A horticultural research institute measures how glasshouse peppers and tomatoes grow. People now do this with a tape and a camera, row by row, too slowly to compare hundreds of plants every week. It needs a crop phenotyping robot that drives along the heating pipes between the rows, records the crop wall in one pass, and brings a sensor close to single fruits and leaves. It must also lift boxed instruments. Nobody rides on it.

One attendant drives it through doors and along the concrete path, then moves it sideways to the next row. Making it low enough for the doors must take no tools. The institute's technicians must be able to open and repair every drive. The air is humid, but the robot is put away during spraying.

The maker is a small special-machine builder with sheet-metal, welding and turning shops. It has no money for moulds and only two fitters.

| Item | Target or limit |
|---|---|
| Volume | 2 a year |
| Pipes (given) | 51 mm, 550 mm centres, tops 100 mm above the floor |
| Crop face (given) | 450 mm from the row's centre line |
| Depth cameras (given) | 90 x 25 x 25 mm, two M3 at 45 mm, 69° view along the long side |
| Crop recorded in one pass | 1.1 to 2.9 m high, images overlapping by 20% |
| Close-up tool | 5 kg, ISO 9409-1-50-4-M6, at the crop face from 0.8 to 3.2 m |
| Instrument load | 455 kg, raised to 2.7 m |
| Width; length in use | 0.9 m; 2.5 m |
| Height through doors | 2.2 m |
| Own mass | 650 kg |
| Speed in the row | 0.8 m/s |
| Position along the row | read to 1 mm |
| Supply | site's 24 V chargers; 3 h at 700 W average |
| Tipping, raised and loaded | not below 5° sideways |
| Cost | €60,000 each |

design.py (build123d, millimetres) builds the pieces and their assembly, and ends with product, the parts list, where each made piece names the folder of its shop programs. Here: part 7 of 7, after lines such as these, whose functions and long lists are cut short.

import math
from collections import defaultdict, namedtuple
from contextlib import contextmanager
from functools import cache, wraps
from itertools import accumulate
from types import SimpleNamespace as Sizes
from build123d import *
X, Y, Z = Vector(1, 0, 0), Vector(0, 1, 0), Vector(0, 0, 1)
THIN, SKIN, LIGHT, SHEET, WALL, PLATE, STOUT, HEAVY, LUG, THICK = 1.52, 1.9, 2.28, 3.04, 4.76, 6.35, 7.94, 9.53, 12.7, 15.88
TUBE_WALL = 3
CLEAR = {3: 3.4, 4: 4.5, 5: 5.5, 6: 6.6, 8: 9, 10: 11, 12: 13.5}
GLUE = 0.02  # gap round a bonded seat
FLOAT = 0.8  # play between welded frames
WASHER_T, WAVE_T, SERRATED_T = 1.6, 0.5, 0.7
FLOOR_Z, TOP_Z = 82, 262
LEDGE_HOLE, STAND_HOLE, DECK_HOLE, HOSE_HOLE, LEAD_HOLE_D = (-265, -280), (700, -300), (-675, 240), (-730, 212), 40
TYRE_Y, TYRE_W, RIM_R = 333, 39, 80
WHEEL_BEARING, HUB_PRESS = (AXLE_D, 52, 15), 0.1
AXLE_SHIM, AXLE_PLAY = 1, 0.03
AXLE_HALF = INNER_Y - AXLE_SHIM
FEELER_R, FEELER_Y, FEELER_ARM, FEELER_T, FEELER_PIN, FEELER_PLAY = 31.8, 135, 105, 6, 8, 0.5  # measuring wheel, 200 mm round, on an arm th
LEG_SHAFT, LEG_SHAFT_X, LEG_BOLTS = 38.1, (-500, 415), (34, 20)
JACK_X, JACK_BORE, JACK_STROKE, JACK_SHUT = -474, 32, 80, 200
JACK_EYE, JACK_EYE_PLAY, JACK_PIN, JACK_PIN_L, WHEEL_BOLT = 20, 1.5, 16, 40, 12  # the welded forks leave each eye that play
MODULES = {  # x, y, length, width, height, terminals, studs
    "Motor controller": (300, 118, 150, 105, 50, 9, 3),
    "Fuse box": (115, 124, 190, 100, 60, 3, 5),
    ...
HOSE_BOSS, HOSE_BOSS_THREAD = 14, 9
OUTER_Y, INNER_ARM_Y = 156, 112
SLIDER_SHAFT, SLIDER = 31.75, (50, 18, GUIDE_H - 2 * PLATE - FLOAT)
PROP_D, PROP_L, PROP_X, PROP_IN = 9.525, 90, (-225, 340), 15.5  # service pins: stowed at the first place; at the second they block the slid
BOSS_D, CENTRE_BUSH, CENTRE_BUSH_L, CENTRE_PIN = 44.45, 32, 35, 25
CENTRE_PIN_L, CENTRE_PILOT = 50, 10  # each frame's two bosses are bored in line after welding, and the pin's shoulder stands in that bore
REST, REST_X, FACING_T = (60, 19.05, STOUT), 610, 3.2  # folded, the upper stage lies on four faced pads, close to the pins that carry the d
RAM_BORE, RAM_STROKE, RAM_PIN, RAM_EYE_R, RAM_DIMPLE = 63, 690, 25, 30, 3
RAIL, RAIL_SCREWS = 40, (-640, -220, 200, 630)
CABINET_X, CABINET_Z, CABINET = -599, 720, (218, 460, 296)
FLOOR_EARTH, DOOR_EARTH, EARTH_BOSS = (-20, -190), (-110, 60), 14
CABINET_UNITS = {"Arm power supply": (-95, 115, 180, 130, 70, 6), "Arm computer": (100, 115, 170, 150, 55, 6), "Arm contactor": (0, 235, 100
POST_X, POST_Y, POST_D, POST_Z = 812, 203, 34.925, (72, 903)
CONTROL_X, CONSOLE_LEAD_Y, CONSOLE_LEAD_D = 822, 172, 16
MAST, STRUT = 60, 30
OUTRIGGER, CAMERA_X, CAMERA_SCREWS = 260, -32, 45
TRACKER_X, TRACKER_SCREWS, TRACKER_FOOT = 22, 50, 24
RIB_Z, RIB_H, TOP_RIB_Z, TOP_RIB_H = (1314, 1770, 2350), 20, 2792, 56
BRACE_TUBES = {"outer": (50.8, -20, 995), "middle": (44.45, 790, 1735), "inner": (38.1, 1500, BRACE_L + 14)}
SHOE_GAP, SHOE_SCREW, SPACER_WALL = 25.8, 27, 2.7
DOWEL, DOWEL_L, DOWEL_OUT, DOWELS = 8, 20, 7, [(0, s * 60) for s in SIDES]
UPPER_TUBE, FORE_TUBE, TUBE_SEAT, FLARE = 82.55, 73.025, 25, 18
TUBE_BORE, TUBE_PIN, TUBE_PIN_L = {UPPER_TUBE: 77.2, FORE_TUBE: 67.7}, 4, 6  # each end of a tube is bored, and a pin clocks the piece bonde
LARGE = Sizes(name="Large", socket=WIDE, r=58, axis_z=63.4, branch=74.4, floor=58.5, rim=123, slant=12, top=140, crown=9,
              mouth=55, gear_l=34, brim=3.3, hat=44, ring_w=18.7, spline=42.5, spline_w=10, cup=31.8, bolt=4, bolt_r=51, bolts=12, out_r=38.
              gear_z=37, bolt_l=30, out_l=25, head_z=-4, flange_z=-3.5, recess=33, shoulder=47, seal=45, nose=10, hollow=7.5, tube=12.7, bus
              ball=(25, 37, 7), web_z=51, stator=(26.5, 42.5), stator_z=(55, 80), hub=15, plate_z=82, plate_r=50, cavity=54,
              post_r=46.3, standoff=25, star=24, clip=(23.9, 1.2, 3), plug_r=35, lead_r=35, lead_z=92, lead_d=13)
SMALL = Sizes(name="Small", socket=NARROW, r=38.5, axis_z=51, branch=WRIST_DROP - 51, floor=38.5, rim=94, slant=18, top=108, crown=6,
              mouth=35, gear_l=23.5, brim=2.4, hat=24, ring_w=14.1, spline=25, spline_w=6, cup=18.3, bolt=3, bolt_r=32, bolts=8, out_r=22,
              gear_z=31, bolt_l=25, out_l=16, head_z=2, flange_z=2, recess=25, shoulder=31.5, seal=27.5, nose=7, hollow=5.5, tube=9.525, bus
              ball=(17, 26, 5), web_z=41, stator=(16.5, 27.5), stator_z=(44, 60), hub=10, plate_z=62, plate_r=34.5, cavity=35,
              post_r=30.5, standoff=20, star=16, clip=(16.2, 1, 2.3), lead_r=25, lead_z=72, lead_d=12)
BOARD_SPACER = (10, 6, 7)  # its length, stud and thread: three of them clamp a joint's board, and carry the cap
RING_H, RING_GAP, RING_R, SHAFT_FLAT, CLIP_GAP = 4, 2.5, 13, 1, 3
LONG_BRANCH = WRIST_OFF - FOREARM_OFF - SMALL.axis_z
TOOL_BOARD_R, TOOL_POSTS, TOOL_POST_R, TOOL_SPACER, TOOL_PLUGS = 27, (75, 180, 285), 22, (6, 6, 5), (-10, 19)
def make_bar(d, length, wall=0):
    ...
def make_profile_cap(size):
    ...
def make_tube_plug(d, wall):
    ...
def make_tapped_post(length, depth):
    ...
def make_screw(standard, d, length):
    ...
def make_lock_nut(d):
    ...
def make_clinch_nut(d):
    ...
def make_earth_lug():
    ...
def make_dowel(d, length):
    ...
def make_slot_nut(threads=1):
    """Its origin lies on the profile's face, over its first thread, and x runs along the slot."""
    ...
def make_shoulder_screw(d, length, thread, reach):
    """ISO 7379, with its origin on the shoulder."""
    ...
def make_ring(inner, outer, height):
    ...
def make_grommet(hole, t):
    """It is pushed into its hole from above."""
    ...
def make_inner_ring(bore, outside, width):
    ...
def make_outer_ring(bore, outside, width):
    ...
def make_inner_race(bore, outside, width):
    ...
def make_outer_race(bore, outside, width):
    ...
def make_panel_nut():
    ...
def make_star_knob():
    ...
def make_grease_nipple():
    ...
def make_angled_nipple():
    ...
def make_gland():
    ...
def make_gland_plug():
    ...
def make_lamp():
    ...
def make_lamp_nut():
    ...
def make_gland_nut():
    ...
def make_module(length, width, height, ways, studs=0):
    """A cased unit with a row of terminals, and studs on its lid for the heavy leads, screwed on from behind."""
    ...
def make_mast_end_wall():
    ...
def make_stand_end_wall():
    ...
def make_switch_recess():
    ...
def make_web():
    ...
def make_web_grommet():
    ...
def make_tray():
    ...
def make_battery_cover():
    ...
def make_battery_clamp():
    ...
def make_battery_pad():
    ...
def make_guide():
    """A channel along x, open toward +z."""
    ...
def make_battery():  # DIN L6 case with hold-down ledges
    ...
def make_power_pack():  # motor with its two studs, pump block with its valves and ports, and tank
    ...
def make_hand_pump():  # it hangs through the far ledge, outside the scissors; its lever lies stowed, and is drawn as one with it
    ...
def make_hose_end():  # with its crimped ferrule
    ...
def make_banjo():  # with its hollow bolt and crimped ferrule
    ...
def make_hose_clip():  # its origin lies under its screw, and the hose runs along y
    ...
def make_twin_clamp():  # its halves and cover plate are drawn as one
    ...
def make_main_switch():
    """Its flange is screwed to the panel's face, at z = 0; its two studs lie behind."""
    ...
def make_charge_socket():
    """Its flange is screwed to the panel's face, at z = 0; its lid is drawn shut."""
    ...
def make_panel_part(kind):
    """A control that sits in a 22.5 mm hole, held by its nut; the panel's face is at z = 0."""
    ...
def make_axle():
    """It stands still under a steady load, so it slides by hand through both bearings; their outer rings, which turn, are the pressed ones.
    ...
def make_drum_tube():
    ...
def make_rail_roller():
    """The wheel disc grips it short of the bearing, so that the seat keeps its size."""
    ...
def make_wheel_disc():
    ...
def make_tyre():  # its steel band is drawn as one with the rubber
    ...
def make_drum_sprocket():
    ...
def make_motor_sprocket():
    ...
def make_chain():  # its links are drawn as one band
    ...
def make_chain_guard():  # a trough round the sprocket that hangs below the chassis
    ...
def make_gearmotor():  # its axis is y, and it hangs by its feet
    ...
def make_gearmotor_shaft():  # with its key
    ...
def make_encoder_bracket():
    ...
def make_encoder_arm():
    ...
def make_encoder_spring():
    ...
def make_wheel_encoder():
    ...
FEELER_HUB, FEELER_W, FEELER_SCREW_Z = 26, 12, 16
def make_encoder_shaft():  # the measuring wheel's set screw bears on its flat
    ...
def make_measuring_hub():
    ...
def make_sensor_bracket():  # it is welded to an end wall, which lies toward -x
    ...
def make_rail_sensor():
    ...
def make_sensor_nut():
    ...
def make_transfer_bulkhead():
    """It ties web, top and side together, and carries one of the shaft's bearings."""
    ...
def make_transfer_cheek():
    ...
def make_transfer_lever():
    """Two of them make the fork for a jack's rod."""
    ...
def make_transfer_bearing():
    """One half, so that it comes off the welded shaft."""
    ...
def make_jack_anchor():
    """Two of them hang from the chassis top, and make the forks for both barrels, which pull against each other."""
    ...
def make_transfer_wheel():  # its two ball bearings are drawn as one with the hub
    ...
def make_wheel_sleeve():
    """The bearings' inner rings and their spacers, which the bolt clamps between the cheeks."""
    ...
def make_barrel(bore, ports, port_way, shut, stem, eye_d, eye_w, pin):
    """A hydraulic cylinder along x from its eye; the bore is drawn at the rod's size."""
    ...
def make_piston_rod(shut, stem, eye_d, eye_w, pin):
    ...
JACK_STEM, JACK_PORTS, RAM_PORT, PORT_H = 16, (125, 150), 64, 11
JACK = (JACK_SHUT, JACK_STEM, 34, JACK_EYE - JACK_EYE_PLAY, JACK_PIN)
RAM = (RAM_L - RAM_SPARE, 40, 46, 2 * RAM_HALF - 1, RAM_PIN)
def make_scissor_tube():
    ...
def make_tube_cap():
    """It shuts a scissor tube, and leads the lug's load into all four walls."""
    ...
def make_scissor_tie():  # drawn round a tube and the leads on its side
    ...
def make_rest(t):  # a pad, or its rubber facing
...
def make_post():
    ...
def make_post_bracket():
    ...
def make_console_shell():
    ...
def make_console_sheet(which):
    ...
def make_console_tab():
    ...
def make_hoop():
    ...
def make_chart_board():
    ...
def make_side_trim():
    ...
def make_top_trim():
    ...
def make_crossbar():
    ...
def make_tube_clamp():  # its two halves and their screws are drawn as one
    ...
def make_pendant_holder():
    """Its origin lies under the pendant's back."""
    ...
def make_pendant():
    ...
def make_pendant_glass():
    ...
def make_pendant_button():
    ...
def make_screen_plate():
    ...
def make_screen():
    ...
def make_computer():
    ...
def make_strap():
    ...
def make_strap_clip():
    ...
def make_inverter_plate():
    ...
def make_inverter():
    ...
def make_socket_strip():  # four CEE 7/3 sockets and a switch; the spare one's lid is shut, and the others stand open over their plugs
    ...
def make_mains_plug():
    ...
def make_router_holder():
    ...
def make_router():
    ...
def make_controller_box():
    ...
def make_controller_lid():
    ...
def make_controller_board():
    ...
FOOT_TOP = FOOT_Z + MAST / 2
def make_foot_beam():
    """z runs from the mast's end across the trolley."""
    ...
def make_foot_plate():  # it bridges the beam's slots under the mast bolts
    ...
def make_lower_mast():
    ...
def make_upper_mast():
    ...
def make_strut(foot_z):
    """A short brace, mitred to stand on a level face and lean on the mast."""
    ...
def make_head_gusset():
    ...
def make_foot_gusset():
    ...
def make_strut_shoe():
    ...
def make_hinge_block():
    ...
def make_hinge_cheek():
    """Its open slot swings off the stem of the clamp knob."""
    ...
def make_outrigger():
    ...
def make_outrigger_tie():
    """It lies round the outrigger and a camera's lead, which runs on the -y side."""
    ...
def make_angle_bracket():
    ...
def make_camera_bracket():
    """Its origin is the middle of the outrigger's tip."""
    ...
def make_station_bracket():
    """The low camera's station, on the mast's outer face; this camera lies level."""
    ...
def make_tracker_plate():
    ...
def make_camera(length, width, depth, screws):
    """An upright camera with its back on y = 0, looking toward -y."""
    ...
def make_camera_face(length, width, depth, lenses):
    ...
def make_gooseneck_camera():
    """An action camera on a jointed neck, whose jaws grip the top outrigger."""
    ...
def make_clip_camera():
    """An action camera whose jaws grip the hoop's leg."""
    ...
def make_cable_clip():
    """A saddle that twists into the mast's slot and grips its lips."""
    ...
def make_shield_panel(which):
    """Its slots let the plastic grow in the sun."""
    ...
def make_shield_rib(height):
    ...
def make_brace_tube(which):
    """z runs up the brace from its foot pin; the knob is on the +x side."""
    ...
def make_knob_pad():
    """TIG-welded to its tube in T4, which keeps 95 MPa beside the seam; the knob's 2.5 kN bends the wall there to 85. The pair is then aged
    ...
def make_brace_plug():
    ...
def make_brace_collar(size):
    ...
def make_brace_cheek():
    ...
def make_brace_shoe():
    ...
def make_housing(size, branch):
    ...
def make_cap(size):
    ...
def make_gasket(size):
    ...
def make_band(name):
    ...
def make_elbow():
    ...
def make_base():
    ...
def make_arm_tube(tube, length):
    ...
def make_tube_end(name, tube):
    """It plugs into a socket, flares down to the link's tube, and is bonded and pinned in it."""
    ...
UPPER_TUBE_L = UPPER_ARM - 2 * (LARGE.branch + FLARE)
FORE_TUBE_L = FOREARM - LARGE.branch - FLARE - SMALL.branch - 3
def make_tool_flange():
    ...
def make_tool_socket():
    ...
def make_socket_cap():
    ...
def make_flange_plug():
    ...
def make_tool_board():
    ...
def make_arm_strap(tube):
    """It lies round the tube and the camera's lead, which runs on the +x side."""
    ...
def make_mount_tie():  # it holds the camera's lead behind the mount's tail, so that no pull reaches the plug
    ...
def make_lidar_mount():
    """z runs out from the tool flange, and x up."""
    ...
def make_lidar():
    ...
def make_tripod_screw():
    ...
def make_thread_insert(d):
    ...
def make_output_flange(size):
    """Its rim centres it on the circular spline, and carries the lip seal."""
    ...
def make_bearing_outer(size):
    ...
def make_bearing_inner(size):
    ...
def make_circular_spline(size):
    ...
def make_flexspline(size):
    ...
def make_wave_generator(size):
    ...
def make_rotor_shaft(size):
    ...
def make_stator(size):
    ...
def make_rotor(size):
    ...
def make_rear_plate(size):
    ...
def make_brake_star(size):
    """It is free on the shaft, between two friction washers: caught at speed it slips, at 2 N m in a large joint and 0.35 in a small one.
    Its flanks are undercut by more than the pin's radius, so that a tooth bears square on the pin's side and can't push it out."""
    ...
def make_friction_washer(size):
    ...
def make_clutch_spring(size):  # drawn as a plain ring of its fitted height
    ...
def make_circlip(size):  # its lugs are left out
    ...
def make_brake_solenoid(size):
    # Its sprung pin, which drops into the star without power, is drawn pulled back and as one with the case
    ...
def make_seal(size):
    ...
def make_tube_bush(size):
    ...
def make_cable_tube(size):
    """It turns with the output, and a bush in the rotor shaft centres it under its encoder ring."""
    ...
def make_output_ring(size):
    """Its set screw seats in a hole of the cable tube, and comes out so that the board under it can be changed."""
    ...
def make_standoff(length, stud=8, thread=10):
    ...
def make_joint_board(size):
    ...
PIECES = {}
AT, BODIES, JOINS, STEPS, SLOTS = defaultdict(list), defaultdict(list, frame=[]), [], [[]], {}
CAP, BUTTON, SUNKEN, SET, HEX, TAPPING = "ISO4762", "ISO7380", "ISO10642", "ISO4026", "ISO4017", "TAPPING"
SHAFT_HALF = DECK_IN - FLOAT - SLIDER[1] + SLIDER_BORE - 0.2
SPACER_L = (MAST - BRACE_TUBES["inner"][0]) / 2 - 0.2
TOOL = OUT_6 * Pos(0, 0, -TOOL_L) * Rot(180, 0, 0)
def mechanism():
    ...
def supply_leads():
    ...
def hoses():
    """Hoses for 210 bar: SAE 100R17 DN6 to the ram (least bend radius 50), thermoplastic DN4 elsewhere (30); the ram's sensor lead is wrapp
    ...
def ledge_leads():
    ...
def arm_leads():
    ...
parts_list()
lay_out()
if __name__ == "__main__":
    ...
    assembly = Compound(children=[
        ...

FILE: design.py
        *[at * make_mast_end_wall() for at in AT["Mast end wall"]],  # Mast end wall
        *[at * make_stand_end_wall() for at in AT["Stand end wall"]],  # Stand end wall
        *[at * make_switch_recess() for at in AT["Switch recess"]],  # Switch recess
        *[at * make_web() for at in AT["Web"]],  # Web
        *[at * make_tray() for at in AT["Tray"]],  # Tray
        *[at * make_guide() for at in AT["Guide"]],  # Guide
        *[at * make_pivot_bracket("chassis") for at in AT["Chassis bracket"]],  # Chassis bracket
        *[at * make_jack_anchor() for at in AT["Jack anchor"]],  # Jack anchor
        *[at * make_transfer_bulkhead() for at in AT["Transfer bulkhead"]],  # Transfer bulkhead
        *[at * make_sensor_bracket() for at in AT["Sensor bracket"]],  # Sensor bracket
        *[at * make_bar(PROP_D, PROP_L) for at in AT["Service pin"]],  # Service pin
        *[at * make_battery_cover() for at in AT["Battery cover"]],  # Battery cover
        *[at * make_battery_clamp() for at in AT["Battery clamp"]],  # Battery clamp
        *[at * make_battery_pad() for at in AT["Battery pad"]],  # Battery pad
        *[at * make_battery() for at in AT["Battery"]],  # Battery
        *[at * make_power_pack() for at in AT["Power pack"]],  # Power pack
        *[at * make_panel_part("Lowering handle") for at in AT["Lowering handle"]],  # Lowering handle
        *[at * make_hand_pump() for at in AT["Hand pump"]],  # Hand pump
        *[at * make_hose_end() for at in AT["Hose end"]],  # Hose end
        *[at * make_banjo() for at in AT["Banjo"]],  # Banjo
        *[at * make_hose_clip() for at in AT["Hose clip"]],  # Hose clip
        *[at * make_twin_clamp() for at in AT["Twin clamp"]],  # Twin clamp
        *[at * make_module(*MODULES["Motor controller"][2:]) for at in AT["Motor controller"]],  # Motor controller
        *[at * make_module(*MODULES["Fuse box"][2:]) for at in AT["Fuse box"]],  # Fuse box
        *[at * make_module(*MODULES["Minus bar"][2:]) for at in AT["Minus bar"]],  # Minus bar
        *[at * make_module(*MODULES["Main contactor"][2:]) for at in AT["Main contactor"]],  # Main contactor
        *[at * make_module(*MODULES["Safety relay"][2:]) for at in AT["Safety relay"]],  # Safety relay
        *[at * make_module(*MODULES["Tilt switch"][2:]) for at in AT["Tilt switch"]],  # Tilt switch
        *[at * make_rail_sensor() for at in AT["Rail sensor"]],  # Rail sensor
        *[at * make_sensor_nut() for at in AT["Sensor nut"]],  # Sensor nut
        *[at * make_main_switch() for at in AT["Main switch"]],  # Main switch
        *[at * make_panel_part("Battery gauge") for at in AT["Battery gauge"]],  # Battery gauge
        *[at * make_charge_socket() for at in AT["Charge socket"]],  # Charge socket

        *[at * make_grommet(LEAD_HOLE_D, PLATE) for at in AT["Chassis grommet"]],  # Chassis grommet
        *[at * make_web_grommet() for at in AT["Web grommet"]],  # Web grommet
        *[at * make_grommet(LEAD_HOLE_D, SHEET) for at in AT["Deck grommet"]],  # Deck grommet
        *[at * make_grommet(LEAD_HOLE_D, THIN) for at in AT["Cabinet grommet"]],  # Cabinet grommet
        *[at * make_grommet(CONSOLE_LEAD_D, SHEET) for at in AT["Console grommet"]],  # Console grommet
        *[at * make_panel_nut() for at in AT["Panel nut"]],  # Panel nut
        *[at * make_axle() for at in AT["Axle"]],  # Axle
        *[at * make_bar(31.75, AXLE_HALF - TYRE_Y - TYRE_W - FLOAT / 2, TUBE_WALL) for at in AT["Axle spacer"]],  # Axle spacer
        *[at * make_ring(CLEAR[12] / 2, 16, AXLE_SHIM) for at in AT["Axle shim"]],  # Axle shim
        *[at * make_drum_tube() for at in AT["Drum tube"]],  # Drum tube
        *[at * make_rail_roller() for at in AT["Rail roller"]],  # Rail roller
        *[at * make_wheel_disc() for at in AT["Wheel disc"]],  # Wheel disc
        *[at * make_drum_sprocket() for at in AT["Drum sprocket"]],  # Drum sprocket
        *[at * make_tyre() for at in AT["Tyre"]],  # Tyre
        *[at * make_inner_race(*WHEEL_BEARING) for at in AT["Wheel bearing inner ring"]],  # Wheel bearing inner ring
        *[at * make_outer_race(*WHEEL_BEARING) for at in AT["Wheel bearing outer ring"]],  # Wheel bearing outer ring
        *[at * make_gearmotor() for at in AT["Gearmotor"]],  # Gearmotor
        *[at * make_gearmotor_shaft() for at in AT["Gearmotor shaft"]],  # Gearmotor shaft
        *[at * make_motor_sprocket() for at in AT["Motor sprocket"]],  # Motor sprocket
        *[at * make_chain() for at in AT["Chain"]],  # Chain
        *[at * make_chain_guard() for at in AT["Chain guard"]],  # Chain guard
        *[at * make_encoder_bracket() for at in AT["Encoder bracket"]],  # Encoder bracket
        *[at * make_encoder_arm() for at in AT["Encoder arm"]],  # Encoder arm
        *[at * make_encoder_spring() for at in AT["Encoder spring"]],  # Encoder spring
        *[at * make_shoulder_screw(FEELER_PIN, FEELER_T + FEELER_PLAY, 6, 11) for at in AT["Encoder pivot"]],  # Encoder pivot
        *[at * make_wheel_encoder() for at in AT["Wheel encoder"]],  # Wheel encoder
        *[at * make_encoder_shaft() for at in AT["Wheel encoder shaft"]],  # Wheel encoder shaft
        *[at * make_measuring_hub() for at in AT["Measuring wheel hub"]],  # Measuring wheel hub
        *[at * make_ring(FEELER_HUB, FEELER_R, FEELER_W) for at in AT["Measuring wheel"]],  # Measuring wheel
        *[at * make_bar(LEG_SHAFT, LEG_SHAFT_X[1] - LEG_SHAFT_X[0], WALL) for at in AT["Transfer shaft"]],  # Transfer shaft
        *[at * make_ring(LEG_SHAFT / 2 + 0.15, 29, HEAVY) for at in AT["Transfer collar"]],  # Transfer collar
        *[at * make_transfer_cheek() for at in AT["Transfer cheek"]],  # Transfer cheek
        *[at * make_transfer_lever() for at in AT["Transfer lever"]],  # Transfer lever
        *[at * make_transfer_bearing() for at in AT["Transfer bearing"]],  # Transfer bearing
        *[at * make_transfer_wheel() for at in AT["Transfer wheel"]],  # Transfer wheel
        *[at * make_wheel_sleeve() for at in AT["Transfer wheel sleeve"]],  # Transfer wheel sleeve
        *[at * make_barrel(JACK_BORE, JACK_PORTS, (0, 0, 1), *JACK) for at in AT["Jack barrel"]],  # Jack barrel
        *[at * make_piston_rod(*JACK) for at in AT["Jack rod"]],  # Jack rod
        *[at * make_shoulder_screw(JACK_PIN, JACK_PIN_L, 12, 18) for at in AT["Jack pin"]],  # Jack pin
        *[at * make_tube_plug(LEG_SHAFT, WALL) for at in AT["Shaft plug"]],  # Shaft plug
        *[at * make_scissor_tube() for at in AT["Scissor tube"]],  # Scissor tube
        *[at * make_tube_cap() for at in AT["Tube cap"]],  # Tube cap
        *[at * make_lug("pivot") for at in AT["Pivot lug"]],  # Pivot lug
        *[at * make_lug("hinge") for at in AT["Hinge lug"]],  # Hinge lug
        *[at * make_lug("slider") for at in AT["Slider lug"]],  # Slider lug
        *[at * make_ram_lug(FOOT_REACH) for at in AT["Ram foot lug"]],  # Ram foot lug
        *[at * make_ram_lug(HEAD_REACH) for at in AT["Ram head lug"]],  # Ram head lug
        *[at * make_cross_tube(OUTER_Y) for at in AT["Outer cross tube"]],  # Outer cross tube
        *[at * make_cross_tube(INNER_ARM_Y) for at in AT["Inner cross tube"]],  # Inner cross tube
        *[at * make_cross_plate(OUTER_Y) for at in AT["Outer cross plate"]],  # Outer cross plate
        *[at * make_cross_plate(INNER_ARM_Y) for at in AT["Inner cross plate"]],  # Inner cross plate
        *[at * make_bar(SLIDER_SHAFT, 2 * SHAFT_HALF) for at in AT["Slider shaft"]],  # Slider shaft
        *[at * make_bush_boss() for at in AT["Bush boss"]],  # Bush boss
        *[at * make_nut_boss() for at in AT["Nut boss"]],  # Nut boss
        *[at * make_tapped_post(HOSE_BOSS, HOSE_BOSS_THREAD) for at in AT["Hose boss"]],  # Hose boss
        *[at * make_hose_arm() for at in AT["Hose arm"]],  # Hose arm
        *[at * make_rest(REST[2]) for at in AT["Rest pad"]],  # Rest pad
        *[at * make_rest(FACING_T) for at in AT["Rest facing"]],  # Rest facing
        *[at * make_centre_bush() for at in AT["Centre bush"]],  # Centre bush
        *[at * make_pivot_bush() for at in AT["Pivot bush"]],  # Pivot bush
        *[at * make_scissor_pin(OUTER_Y) for at in AT["Outer pin"]],  # Outer pin
        *[at * make_scissor_pin(INNER_ARM_Y) for at in AT["Inner pin"]],  # Inner pin
        *[at * make_grease_nipple() for at in AT["Grease nipple"]],  # Grease nipple
        *[at * make_angled_nipple() for at in AT["Angled grease nipple"]],  # Angled grease nipple
        *[at * make_ram_pin() for at in AT["Ram pin"]],  # Ram pin
        *[at * make_slider() for at in AT["Slider"]],  # Slider
        *[at * make_shoulder_screw(CENTRE_PIN, CENTRE_PIN_L, 20, 27) for at in AT["Centre pin"]],  # Centre pin
        *[at * make_barrel(RAM_BORE, (RAM_PORT,), (0, 1, 0), *RAM) for at in AT["Lift barrel"]],  # Lift barrel
        *[at * make_piston_rod(*RAM) for at in AT["Lift rod"]],  # Lift rod
        *[at * make_scissor_tie() for at in AT["Lead tie"]],  # Lead tie
        *[at * make_deck() for at in AT["Deck"]],  # Deck
        *[at * make_pivot_bracket("deck") for at in AT["Deck bracket"]],  # Deck bracket
        *[at * make_guide_bar() for at in AT["Guide bar"]],  # Guide bar
        *[at * make_deck_end(-1) for at in AT["Mast end plate"]],  # Mast end plate
        *[at * make_deck_end(1) for at in AT["Stand end plate"]],  # Stand end plate
        *[at * make_deck_rail() for at in AT["Deck rail"]],  # Deck rail
        *[at * make_arm_beam() for at in AT["Arm beam"]],  # Arm beam
        *[at * make_load_stop() for at in AT["Load stop"]],  # Load stop
        *[at * make_arm_plate() for at in AT["Arm plate"]],  # Arm plate
        *[at * make_profile_cap(RAIL) for at in AT["Beam cap"]],  # Beam cap
        *[at * make_profile_cap(MAST) for at in AT["Mast cap"]],  # Mast cap
        *[at * make_slot_nut() for at in AT["Slot nut"]],  # Slot nut
        *[at * make_slot_nut(2) for at in AT["Double slot nut"]],  # Double slot nut
        *[at * make_cabinet_plate() for at in AT["Cabinet plate"]],  # Cabinet plate
        *[at * make_cabinet_leg() for at in AT["Cabinet leg"]],  # Cabinet leg
        *[at * make_cabinet_shell() for at in AT["Cabinet shell"]],  # Cabinet shell
        *[at * make_cabinet_sheet("floor") for at in AT["Cabinet floor"]],  # Cabinet floor
        *[at * make_cabinet_sheet("roof") for at in AT["Cabinet roof"]],  # Cabinet roof
        *[at * make_cabinet_door() for at in AT["Cabinet door"]],  # Cabinet door
        *[at * make_door_gasket() for at in AT["Door gasket"]],  # Door gasket
        *[at * make_tapped_post(CABINET[0] - 2 * THIN, 14) for at in AT["Door post"]],  # Door post
        *[at * make_tapped_post(EARTH_BOSS, 8) for at in AT["Earth boss"]],  # Earth boss
        *[at * make_panel_part("Door cap") for at in AT["Door cap"]],  # Door cap
        *[at * make_blanking_plate() for at in AT["Blanking plate"]],  # Blanking plate
        *[at * make_door_screw() for at in AT["Door knob"]],  # Door knob
        *[at * make_filter_fan() for at in AT["Filter fan"]],  # Filter fan
        *[at * make_handle() for at in AT["Handle"]],  # Handle
        *[at * make_module(*CABINET_UNITS["Arm power supply"][2:]) for at in AT["Arm power supply"]],  # Arm power supply
        *[at * make_module(*CABINET_UNITS["Arm computer"][2:]) for at in AT["Arm computer"]],  # Arm computer
        *[at * make_module(*CABINET_UNITS["Arm contactor"][2:]) for at in AT["Arm contactor"]],  # Arm contactor
        *[at * make_post() for at in AT["Post"]],  # Post
        *[at * make_post_bracket() for at in AT["Post bracket"]],  # Post bracket
        *[at * make_console_shell() for at in AT["Console shell"]],  # Console shell
        *[at * make_console_sheet("floor") for at in AT["Console floor"]],  # Console floor
        *[at * make_console_sheet("top") for at in AT["Console top"]],  # Console top
        *[at * make_console_tab() for at in AT["Console tab"]],  # Console tab
        *[at * make_hoop() for at in AT["Hoop"]],  # Hoop
        *[at * make_chart_board() for at in AT["Chart board"]],  # Chart board
        *[at * make_side_trim() for at in AT["Side trim"]],  # Side trim
        *[at * make_top_trim() for at in AT["Top trim"]],  # Top trim
        *[at * make_crossbar() for at in AT["Crossbar"]],  # Crossbar
        *[at * make_pendant_holder() for at in AT["Pendant holder"]],  # Pendant holder
        *[at * make_screen_plate() for at in AT["Screen plate"]],  # Screen plate
        *[at * make_tube_plug(POST_D, TUBE_WALL) for at in AT["Post plug"]],  # Post plug
        *[at * make_tube_clamp() for at in AT["Tube clamp"]],  # Tube clamp
        *[at * make_panel_part("Stop button") for at in AT["Stop button"]],  # Stop button
        *[at * make_panel_part("Control knob") for at in AT["Control knob"]],  # Control knob
        *[at * make_panel_part("Push button") for at in AT["Push button"]],  # Push button
        *[at * make_pendant() for at in AT["Pendant"]],  # Pendant
        *[at * make_pendant_glass() for at in AT["Pendant glass"]],  # Pendant glass
        *[at * make_pendant_button() for at in AT["Pendant stop button"]],  # Pendant stop button
        *[at * make_screen() for at in AT["Screen"]],  # Screen
        *[at * make_clip_camera() for at in AT["Clip camera"]],  # Clip camera
        *[at * make_computer() for at in AT["Computer"]],  # Computer
        *[at * make_strap() for at in AT["Strap"]],  # Strap
        *[at * make_strap_clip() for at in AT["Strap clip"]],  # Strap clip
        *[at * make_inverter_plate() for at in AT["Inverter plate"]],  # Inverter plate
        *[at * make_inverter() for at in AT["Inverter"]],  # Inverter
        *[at * make_socket_strip() for at in AT["Socket strip"]],  # Socket strip
        *[at * make_mains_plug() for at in AT["Mains plug"]],  # Mains plug
        *[at * make_mains_plug() for at in AT["Router supply"]],  # Router supply
        *[at * make_router_holder() for at in AT["Router holder"]],  # Router holder
        *[at * make_router() for at in AT["Router"]],  # Router
        *[at * make_controller_box() for at in AT["Controller box"]],  # Controller box
        *[at * make_controller_lid() for at in AT["Controller lid"]],  # Controller lid
        *[at * make_controller_board() for at in AT["Controller board"]],  # Controller board
        *[at * make_gland() for at in AT["Gland"]],  # Gland
        *[at * make_gland_plug() for at in AT["Gland plug"]],  # Gland plug
        *[at * make_lamp() for at in AT["Status lamp"]],  # Status lamp
        *[at * make_lamp_nut() for at in AT["Lamp nut"]],  # Lamp nut
        *[at * make_gland_nut() for at in AT["Gland nut"]],  # Gland nut
        *[at * make_foot_beam() for at in AT["Foot beam"]],  # Foot beam
        *[at * make_foot_plate() for at in AT["Foot plate"]],  # Foot plate
        *[at * make_lower_mast() for at in AT["Lower mast"]],  # Lower mast
        *[at * make_upper_mast() for at in AT["Upper mast"]],  # Upper mast
        *[at * make_strut(FOOT_TOP) for at in AT["Cross brace"]],  # Cross brace
        *[at * make_strut(TOP_Z) for at in AT["Side brace"]],  # Side brace
        *[at * make_head_gusset() for at in AT["Head gusset"]],  # Head gusset
        *[at * make_foot_gusset() for at in AT["Foot gusset"]],  # Foot gusset
        *[at * make_strut_shoe() for at in AT["Side brace shoe"]],  # Side brace shoe
        *[at * make_hinge_block() for at in AT["Hinge block"]],  # Hinge block
        *[at * make_hinge_cheek() for at in AT["Hinge cheek"]],  # Hinge cheek
        *[at * make_outrigger() for at in AT["Outrigger"]],  # Outrigger
        *[at * make_camera_bracket() for at in AT["Camera bracket"]],  # Camera bracket
        *[at * make_station_bracket() for at in AT["Station bracket"]],  # Station bracket
        *[at * make_tracker_plate() for at in AT["Tracker plate"]],  # Tracker plate
        *[at * make_shield_panel("inner") for at in AT["Inner shield panel"]],  # Inner shield panel
        *[at * make_shield_panel("outer") for at in AT["Outer shield panel"]],  # Outer shield panel
        *[at * make_shield_rib(RIB_H) for at in AT["Shield rib"]],  # Shield rib
        *[at * make_shield_rib(TOP_RIB_H) for at in AT["Top rib"]],  # Top rib
        *[at * make_angle_bracket() for at in AT["Angle bracket"]],  # Angle bracket
        *[at * make_star_knob() for at in AT["Star knob"]],  # Star knob
        *[at * make_camera(90, 25, 25, CAMERA_SCREWS) for at in AT["Depth camera"]],  # Depth camera
        *[at * make_camera_face(90, 25, 25, (-32, -12, 18, 33)) for at in AT["Depth camera face"]],  # Depth camera face
        *[at * make_camera(108, 24.5, 12.5, TRACKER_SCREWS) for at in AT["Tracking camera"]],  # Tracking camera
        *[at * make_camera_face(108, 24.5, 12.5, (-23, 41)) for at in AT["Tracking camera face"]],  # Tracking camera face
        *[at * make_gooseneck_camera() for at in AT["Gooseneck camera"]],  # Gooseneck camera
        *[at * make_brace_tube("outer") for at in AT["Outer brace tube"]],  # Outer brace tube
        *[at * make_brace_tube("middle") for at in AT["Middle brace tube"]],  # Middle brace tube
        *[at * make_brace_tube("inner") for at in AT["Inner brace tube"]],  # Inner brace tube
        *[at * make_knob_pad() for at in AT["Knob pad"]],  # Knob pad
        *[at * make_brace_collar(BRACE_TUBES["outer"][0]) for at in AT["Outer brace collar"]],  # Outer brace collar
        *[at * make_brace_collar(BRACE_TUBES["middle"][0]) for at in AT["Middle brace collar"]],  # Middle brace collar
        *[at * make_brace_plug() for at in AT["Brace plug"]],  # Brace plug
        *[at * make_brace_cheek() for at in AT["Brace cheek"]],  # Brace cheek
        *[at * make_bar(15.875, SPACER_L, SPACER_WALL) for at in AT["Brace spacer"]],  # Brace spacer
        *[at * make_brace_shoe() for at in AT["Brace shoe"]],  # Brace shoe
        *[at * make_cable_clip() for at in AT["Cable clip"]],  # Cable clip
        *[at * make_outrigger_tie() for at in AT["Outrigger tie"]],  # Outrigger tie
        *[at * make_ring(3.2, 6, WASHER_T) for at in AT["Washer M6"]],  # Washer M6
        *[at * make_ring(4.2, 8, WASHER_T) for at in AT["Washer M8"]],  # Washer M8
        *[at * make_ring(2.15, 4.5, WAVE_T) for at in AT["Wave washer M4"]],  # Wave washer M4
        *[at * make_ring(3.2, 5.5, SERRATED_T) for at in AT["Serrated lock washer M6"]],  # Serrated lock washer M6
        *[at * make_earth_lug() for at in AT["Earth lug"]],  # Earth lug
        *[at * make_clinch_nut(3) for at in AT["Clinch nut M3"]],  # Clinch nut M3
        *[at * make_clinch_nut(4) for at in AT["Clinch nut M4"]],  # Clinch nut M4
        *[at * make_clinch_nut(6) for at in AT["Clinch nut M6"]],  # Clinch nut M6
        *[at * make_dowel(DOWEL, DOWEL_L) for at in AT["Dowel"]],  # Dowel
        *[at * make_dowel(TUBE_PIN, TUBE_PIN_L) for at in AT["Tube pin"]],  # Tube pin
        *[at * make_lock_nut(6) for at in AT["Lock nut M6"]],  # Lock nut M6
        *[at * make_lock_nut(8) for at in AT["Lock nut M8"]],  # Lock nut M8
        *[at * make_lock_nut(10) for at in AT["Lock nut M10"]],  # Lock nut M10
        *[at * make_lock_nut(12) for at in AT["Lock nut M12"]],  # Lock nut M12
        *[at * make_base() for at in AT["Arm base"]],  # Arm base
        *[at * make_housing("Large", LARGE.branch) for at in AT["Large housing"]],  # Large housing
        *[at * make_housing("Small", SMALL.branch) for at in AT["Small housing"]],  # Small housing
        *[at * make_housing("Small", LONG_BRANCH) for at in AT["Long wrist housing"]],  # Long wrist housing
        *[at * make_elbow() for at in AT["Elbow"]],  # Elbow
        *[at * make_arm_tube(UPPER_TUBE, UPPER_TUBE_L) for at in AT["Upper arm tube"]],  # Upper arm tube
        *[at * make_tube_end("Large", UPPER_TUBE) for at in AT["Upper arm end"]],  # Upper arm end
        *[at * make_arm_tube(FORE_TUBE, FORE_TUBE_L) for at in AT["Forearm tube"]],  # Forearm tube
        *[at * make_tube_end("Elbow", FORE_TUBE) for at in AT["Forearm elbow end"]],  # Forearm elbow end
        *[at * make_tube_end("Small", FORE_TUBE) for at in AT["Forearm wrist end"]],  # Forearm wrist end
        *[at * make_tool_flange() for at in AT["Tool flange"]],  # Tool flange
        *[at * make_lidar_mount() for at in AT["Lidar mount"]],  # Lidar mount
        *[at * make_tool_socket() for at in AT["Tool socket"]],  # Tool socket
        *[at * make_socket_cap() for at in AT["Socket cap"]],  # Socket cap
        *[at * make_flange_plug() for at in AT["Flange plug"]],  # Flange plug
        *[at * make_tool_board() for at in AT["Tool board"]],  # Tool board
        *[at * make_thread_insert(3) for at in AT["Thread insert M3"]],  # Thread insert M3
        *[at * make_thread_insert(4) for at in AT["Thread insert M4"]],  # Thread insert M4
        *[at * make_standoff(*TOOL_SPACER) for at in AT["Tool board spacer"]],  # Tool board spacer
        *[at * make_standoff(*BOARD_SPACER) for at in AT["Board spacer"]],  # Board spacer
        *[at * make_mount_tie() for at in AT["Mount tie"]],  # Mount tie
        *[at * make_lidar() for at in AT["Tip camera"]],  # Tip camera
        *[at * make_tripod_screw() for at in AT["Tripod screw"]],  # Tripod screw
        *[at * make_band("Large") for at in AT["Large band"]],  # Large band
        *[at * make_band("Elbow") for at in AT["Elbow band"]],  # Elbow band
        *[at * make_band("Small") for at in AT["Small band"]],  # Small band
        *[at * make_arm_strap(UPPER_TUBE) for at in AT["Upper arm strap"]],  # Upper arm strap
        *[at * make_arm_strap(FORE_TUBE) for at in AT["Forearm strap"]],  # Forearm strap
        *[at * make_cap("Large") for at in AT["Large cap"]],  # Large cap
        *[at * make_gasket("Large") for at in AT["Large gasket"]],  # Large gasket
        *[at * make_output_flange("Large") for at in AT["Large output flange"]],  # Large output flange
        *[at * make_cable_tube("Large") for at in AT["Large cable tube"]],  # Large cable tube
        *[at * make_rotor_shaft("Large") for at in AT["Large rotor shaft"]],  # Large rotor shaft
        *[at * make_rear_plate("Large") for at in AT["Large rear plate"]],  # Large rear plate
        *[at * make_brake_star("Large") for at in AT["Large brake star"]],  # Large brake star
        *[at * make_friction_washer("Large") for at in AT["Large friction washer"]],  # Large friction washer
        *[at * make_joint_board("Large") for at in AT["Large drive board"]],  # Large drive board
        *[at * make_stator("Large") for at in AT["Large stator"]],  # Large stator
        *[at * make_rotor("Large") for at in AT["Large rotor"]],  # Large rotor
        *[at * make_circular_spline("Large") for at in AT["Large circular spline"]],  # Large circular spline
        *[at * make_flexspline("Large") for at in AT["Large flexspline"]],  # Large flexspline
        *[at * make_wave_generator("Large") for at in AT["Large wave generator"]],  # Large wave generator
        *[at * make_bearing_outer("Large") for at in AT["Large output bearing outer ring"]],  # Large output bearing outer ring
        *[at * make_bearing_inner("Large") for at in AT["Large output bearing inner ring"]],  # Large output bearing inner ring
        *[at * make_inner_ring(*LARGE.ball) for at in AT["Large rotor bearing inner ring"]],  # Large rotor bearing inner ring
        *[at * make_outer_ring(*LARGE.ball) for at in AT["Large rotor bearing outer ring"]],  # Large rotor bearing outer ring
        *[at * make_seal("Large") for at in AT["Large seal"]],  # Large seal
        *[at * make_tube_bush("Large") for at in AT["Large tube bush"]],  # Large tube bush
        *[at * make_clutch_spring("Large") for at in AT["Large clutch spring"]],  # Large clutch spring
        *[at * make_circlip("Large") for at in AT["Large circlip"]],  # Large circlip
        *[at * make_standoff(LARGE.standoff) for at in AT["Large standoff"]],  # Large standoff
        *[at * make_brake_solenoid("Large") for at in AT["Large brake solenoid"]],  # Large brake solenoid
        *[at * make_ring(LARGE.ball[0] / 2 + GLUE, LARGE.ball[0] / 2 + 4.5, RING_H) for at in AT["Large motor encoder ring"]],  # Large motor encoder ring
        *[at * make_output_ring("Large") for at in AT["Large output encoder ring"]],  # Large output encoder ring
        *[at * make_cap("Small") for at in AT["Small cap"]],  # Small cap
        *[at * make_gasket("Small") for at in AT["Small gasket"]],  # Small gasket
        *[at * make_output_flange("Small") for at in AT["Small output flange"]],  # Small output flange
        *[at * make_cable_tube("Small") for at in AT["Small cable tube"]],  # Small cable tube
        *[at * make_rotor_shaft("Small") for at in AT["Small rotor shaft"]],  # Small rotor shaft
        *[at * make_rear_plate("Small") for at in AT["Small rear plate"]],  # Small rear plate
        *[at * make_brake_star("Small") for at in AT["Small brake star"]],  # Small brake star
        *[at * make_friction_washer("Small") for at in AT["Small friction washer"]],  # Small friction washer
        *[at * make_joint_board("Small") for at in AT["Small drive board"]],  # Small drive board
        *[at * make_stator("Small") for at in AT["Small stator"]],  # Small stator
        *[at * make_rotor("Small") for at in AT["Small rotor"]],  # Small rotor
        *[at * make_circular_spline("Small") for at in AT["Small circular spline"]],  # Small circular spline
        *[at * make_flexspline("Small") for at in AT["Small flexspline"]],  # Small flexspline
        *[at * make_wave_generator("Small") for at in AT["Small wave generator"]],  # Small wave generator
        *[at * make_bearing_outer("Small") for at in AT["Small output bearing outer ring"]],  # Small output bearing outer ring
        *[at * make_bearing_inner("Small") for at in AT["Small output bearing inner ring"]],  # Small output bearing inner ring
        *[at * make_inner_ring(*SMALL.ball) for at in AT["Small rotor bearing inner ring"]],  # Small rotor bearing inner ring
        *[at * make_outer_ring(*SMALL.ball) for at in AT["Small rotor bearing outer ring"]],  # Small rotor bearing outer ring
        *[at * make_seal("Small") for at in AT["Small seal"]],  # Small seal
        *[at * make_tube_bush("Small") for at in AT["Small tube bush"]],  # Small tube bush
        *[at * make_clutch_spring("Small") for at in AT["Small clutch spring"]],  # Small clutch spring
        *[at * make_circlip("Small") for at in AT["Small circlip"]],  # Small circlip
        *[at * make_standoff(SMALL.standoff) for at in AT["Small standoff"]],  # Small standoff
        *[at * make_brake_solenoid("Small") for at in AT["Small brake solenoid"]],  # Small brake solenoid
        *[at * make_ring(SMALL.ball[0] / 2 + GLUE, SMALL.ball[0] / 2 + 4.5, RING_H) for at in AT["Small motor encoder ring"]],  # Small motor encoder ring
        *[at * make_output_ring("Small") for at in AT["Small output encoder ring"]],  # Small output encoder ring
        *[at * make_screw(BUTTON, 3, 6) for at in AT["Button screw M3x6, thread lock"]],  # Button screw M3x6, thread lock
        *[at * make_screw(BUTTON, 4, 8) for at in AT["Button screw M4x8, nylon patch"]],  # Button screw M4x8, nylon patch
        *[at * make_screw(BUTTON, 4, 8) for at in AT["Button screw M4x8, thread lock"]],  # Button screw M4x8, thread lock
        *[at * make_screw(BUTTON, 4, 10) for at in AT["Button screw M4x10, thread lock"]],  # Button screw M4x10, thread lock
        *[at * make_screw(BUTTON, 5, 8) for at in AT["Button screw M5x8, thread lock"]],  # Button screw M5x8, thread lock
        *[at * make_screw(BUTTON, 5, 10) for at in AT["Button screw M5x10, thread lock"]],  # Button screw M5x10, thread lock
        *[at * make_screw(BUTTON, 5, 12) for at in AT["Button screw M5x12, thread lock"]],  # Button screw M5x12, thread lock
        *[at * make_screw(BUTTON, 6, 8) for at in AT["Button screw M6x8, thread lock"]],  # Button screw M6x8, thread lock
        *[at * make_screw(BUTTON, 6, 8) for at in AT["Earth screw"]],  # Earth screw
        *[at * make_screw(BUTTON, 6, 10) for at in AT["Button screw M6x10, thread lock"]],  # Button screw M6x10, thread lock
        *[at * make_screw(BUTTON, 6, 12) for at in AT["Button screw M6x12, thread lock"]],  # Button screw M6x12, thread lock
        *[at * make_screw(BUTTON, 6, 14) for at in AT["Button screw M6x14, thread lock"]],  # Button screw M6x14, thread lock
        *[at * make_screw(BUTTON, 6, 16) for at in AT["Button screw M6x16, thread lock"]],  # Button screw M6x16, thread lock
        *[at * make_screw(BUTTON, 6, 16) for at in AT["Button screw M6x16"]],  # Button screw M6x16
        *[at * make_screw(BUTTON, 6, 20) for at in AT["Button screw M6x20"]],  # Button screw M6x20
        *[at * make_screw(BUTTON, 6, 50) for at in AT["Button screw M6x50"]],  # Button screw M6x50
        *[at * make_screw(BUTTON, 8, 14) for at in AT["Button screw M8x14, thread lock"]],  # Button screw M8x14, thread lock
        *[at * make_screw(BUTTON, 8, 16) for at in AT["Button screw M8x16, thread lock"]],  # Button screw M8x16, thread lock
        *[at * make_screw(BUTTON, 8, 20) for at in AT["Button screw M8x20, thread lock"]],  # Button screw M8x20, thread lock
        *[at * make_screw(BUTTON, 8, 25) for at in AT["Button screw M8x25, thread lock"]],  # Button screw M8x25, thread lock
        *[at * make_screw(CAP, 3, 10) for at in AT["Cap screw M3x10, thread lock"]],  # Cap screw M3x10, thread lock
        *[at * make_screw(CAP, 3, 16) for at in AT["Cap screw M3x16, thread lock"]],  # Cap screw M3x16, thread lock
        *[at * make_screw(CAP, 3, 25) for at in AT["Cap screw M3x25, thread lock"]],  # Cap screw M3x25, thread lock
        *[at * make_screw(CAP, 4, 25) for at in AT["Cap screw M4x25, thread lock"]],  # Cap screw M4x25, thread lock
        *[at * make_screw(CAP, 4, 30) for at in AT["Cap screw M4x30, thread lock"]],  # Cap screw M4x30, thread lock
        *[at * make_screw(CAP, 6, 12) for at in AT["Cap screw M6x12, thread lock"]],  # Cap screw M6x12, thread lock
        *[at * make_screw(CAP, 6, 16) for at in AT["Cap screw M6x16, thread lock"]],  # Cap screw M6x16, thread lock
        *[at * make_screw(CAP, 6, 25) for at in AT["Cap screw M6x25, thread lock"]],  # Cap screw M6x25, thread lock
        *[at * make_screw(CAP, 6, 30) for at in AT["Cap screw M6x30, thread lock"]],  # Cap screw M6x30, thread lock
        *[at * make_screw(CAP, 6, 45) for at in AT["Cap screw M6x45"]],  # Cap screw M6x45
        *[at * make_screw(CAP, 8, 30) for at in AT["Cap screw M8x30, thread lock"]],  # Cap screw M8x30, thread lock
        *[at * make_screw(CAP, 8, 75) for at in AT["Cap screw M8x75"]],  # Cap screw M8x75
        *[at * make_screw(CAP, 8, 90) for at in AT["Cap screw M8x90, thread lock"]],  # Cap screw M8x90, thread lock
        *[at * make_screw(CAP, 10, 80) for at in AT["Cap screw M10x80"]],  # Cap screw M10x80
        *[at * make_screw(CAP, 10, 90) for at in AT["Cap screw M10x90"]],  # Cap screw M10x90
        *[at * make_screw(CAP, 12, 75) for at in AT["Cap screw M12x75"]],  # Cap screw M12x75
        *[at * make_screw(HEX, 8, 16) for at in AT["Bolt M8x16, thread lock"]],  # Bolt M8x16, thread lock
        *[at * make_screw(HEX, 10, 25) for at in AT["Bolt M10x25"]],  # Bolt M10x25
        *[at * make_screw(HEX, 12, 30) for at in AT["Bolt M12x30, thread lock"]],  # Bolt M12x30, thread lock
        *[at * make_screw(SET, 2.5, 6) for at in AT["Set screw M2.5x6, thread lock"]],  # Set screw M2.5x6, thread lock
        *[at * make_screw(SET, 4, 6) for at in AT["Set screw M4x6, thread lock"]],  # Set screw M4x6, thread lock
        *[at * make_screw(SET, 6, 8) for at in AT["Set screw M6x8, thread lock"]],  # Set screw M6x8, thread lock
        *[at * make_screw(SET, 6, 16) for at in AT["Set screw M6x16, thread lock"]],  # Set screw M6x16, thread lock
        *[at * make_screw(SET, 6, 20) for at in AT["Set screw M6x20, thread lock"]],  # Set screw M6x20, thread lock
        *[at * make_screw(SUNKEN, 3, 8) for at in AT["Countersunk screw M3x8, thread lock"]],  # Countersunk screw M3x8, thread lock
        *[at * make_screw(SUNKEN, 5, 16) for at in AT["Countersunk screw M5x16, thread lock"]],  # Countersunk screw M5x16, thread lock

        *[at * make_screw(SUNKEN, 6, 40) for at in AT["Countersunk screw M6x40, thread lock"]],  # Countersunk screw M6x40, thread lock
        *[at * make_screw(TAPPING, 2.9, 9.5) for at in AT["Tapping screw 2.9x9.5"]],  # Tapping screw 2.9x9.5
        *[at * make_screw(TAPPING, 3.5, 16) for at in AT["Tapping screw 3.5x16"]],  # Tapping screw 3.5x16
    ])

    product = {
        "name": "Glasshouse crop phenotyping robot on a pipe-rail scissor trolley",
        "yearly": 2,  # a research platform, built singly
        "pieces": PIECES,
        "bodies": BODIES,
        "joins": JOINS,
        **mechanism(),
        "stops": [{"joint": "mast fold", "at": 0, "between": ["Upper mast-1", "Lower mast-1"]},
                  {"joint": "lift", "at": 0, "between": ["Scissor tube-5", "Rest facing-1"]}],
        "rolls": {"along": -X, "wheels": [["travel", "Tyre-1", "Tyre-2"], ["idler", "Tyre-3", "Tyre-4"]], "driven_by": "travel"},  # on the path; in a row the rail rollers carry it on the heating pipes
        "tools": [{"on": "Tool flange-1", "at": TOOL.position, "payload_kg": 5}],
        "carries": [{"on": ["Deck-1"], "newtons": 4460}],  # 455 kg
        # 24 V, 110 Ah: two batteries in series, the 300 A fuse and the main switch, and back to the fuse box; every return ends on the minus bar.
        #   The 35 mm2 leads end in lugs on M10 studs, 32 mm apart and under boots. From the fuse box:
        #   250 A to the contactor, and on to the pump motor (180 A as the rated load leaves the flat, 220 A at the relief valve, by its start relay) and the motor
        #   controller (70 A), which drives the travel motor (16 A, 48 A peak) and its brake by one four-core lead; 100 A to the inverter; 4 A to the safety relay and the gauge.
        #   The charge socket has its 20 A fuse ahead of the switch.
        #   Start relay and seat valves (1 A each), the lift's stroke sensor, the jacks' end switches, the two rail sensors, the tilt switch and the console: motor controller.
        #   Its interlocks hold for the console and the computer alike; a sensor whose two outputs agree, as with a broken lead, stops travel and jacks:
        #     The jacks go down only with the deck down and no pipe under either rail sensor. Travel and raising wait until they are stowed.
        #     Travel is 1 m/s on the pipes. With no pipe under one of the sensors the motor is held to 40%: 0.8 m/s on the tyres.
        #     With the deck more than 400 mm up it is held to 0.2 m/s, and only with both sensors on the pipes; off them it is blocked.
        #     Over 2 degrees of tilt it sounds and blocks raising, and travel with the deck up, but still lowers.
        #     The odometer counts 314 mm a turn on the pipes and 628 off them. The row's last 2 m are driven at 0.2 m/s, and when the pipe ends under the
        #     mast end's sensor, 115 mm ahead of the rollers, the brake falls.
        #     It lowers the deck's last 400 mm at 50 mm/s, and only while the console's button is held.
        #   Without power, the handle in the chassis end pulls the pack's lowering valve open, and the hand pump on the far ledge raises the deck until the
        #   service pins go in, so that the cover over fuses and batteries comes off. Both lie outside the scissors.
        #   Wheel encoder and status lamp: controller board, which takes its 24 V from the motor controller, commands it, and reads back the stroke, the end switches, the rail sensors and the tilt switch.
        #   The stop buttons of the console, the pendant and the mast end, two channels each, in series: safety relay. It drops the main contactor and, by its lead up the scissors,
        #   both arm contactors, so that every drive loses its supply and every brake falls; their mirror contacts go to the relay and the arm computer.
        # 230 V, 6.5 A: inverter, earthed to the chassis, and socket strip, for the computer, the router's supply and the arm cabinet, whose floor and door are earthed.
        # 48 V, limited to 12.5 A: arm power supply, the arm contactors, and two 0.75 mm2 cores a pole (17 A) through each hollow joint from drive board to drive board, and last to the tool board.
        #   Each drive board drives its motor and brake solenoid and reads its two encoder rings; it gives its motor 18 A peak (large, 14 A for 150 N m) or 3 A (small, 2.6 A for 28 N m).
        #   The arm computer, on the RS-485 pair, keeps the sum within the supply's 600 W. 24 V, 2 A: fans, arm computer and pendant.
        # 24 V, 0.6 A: the tool socket's own rail, from the tool board's short-circuit-proof converter behind a 1 A fuse, in 0.25 mm2 cores. The socket also has
        #   two outputs, two inputs and an RS-485 pair of its own; neither the 48 V nor the joints' bus reaches it.
        # 5 V: USB from the computers to the screen (1.6 A), the four depth cameras, the tracking and the tip camera (0.9 A each) and the controller board.
        #   The two action cameras run on their own cells.
        # Hoses and the pull cable are listed with the leads, and a jacketed lead of several cores is drawn as one
        "cables": supply_leads() + hoses() + ledge_leads() + arm_leads(),
        "order": STEPS[0],
        "show": [
            {"move": {"travel": -260}, "seconds": 1.2, "steady": True},
            {"move": {"lift": 360, "shoulder": -70, "elbow": 60, "wrist 1": -10}, "seconds": 1.6},
            {"move": {"base": 75, "wrist 2": 170, "wrist 3": 90}, "seconds": 1.2},
            {"move": {"base": 105, "wrist 2": 200, "wrist 1": 35, "elbow": 85}, "seconds": 1},
            {"move": {"lift": 190, "base": 70, "wrist 2": 160, "wrist 1": 5, "wrist 3": 0, "shoulder": -55, "elbow": 70, "travel": -420}, "seconds": 1.4},
        ],
        "spec": {"grams": 490000, "volts": 24, "watts": 700, "run_hours": 3},
    }
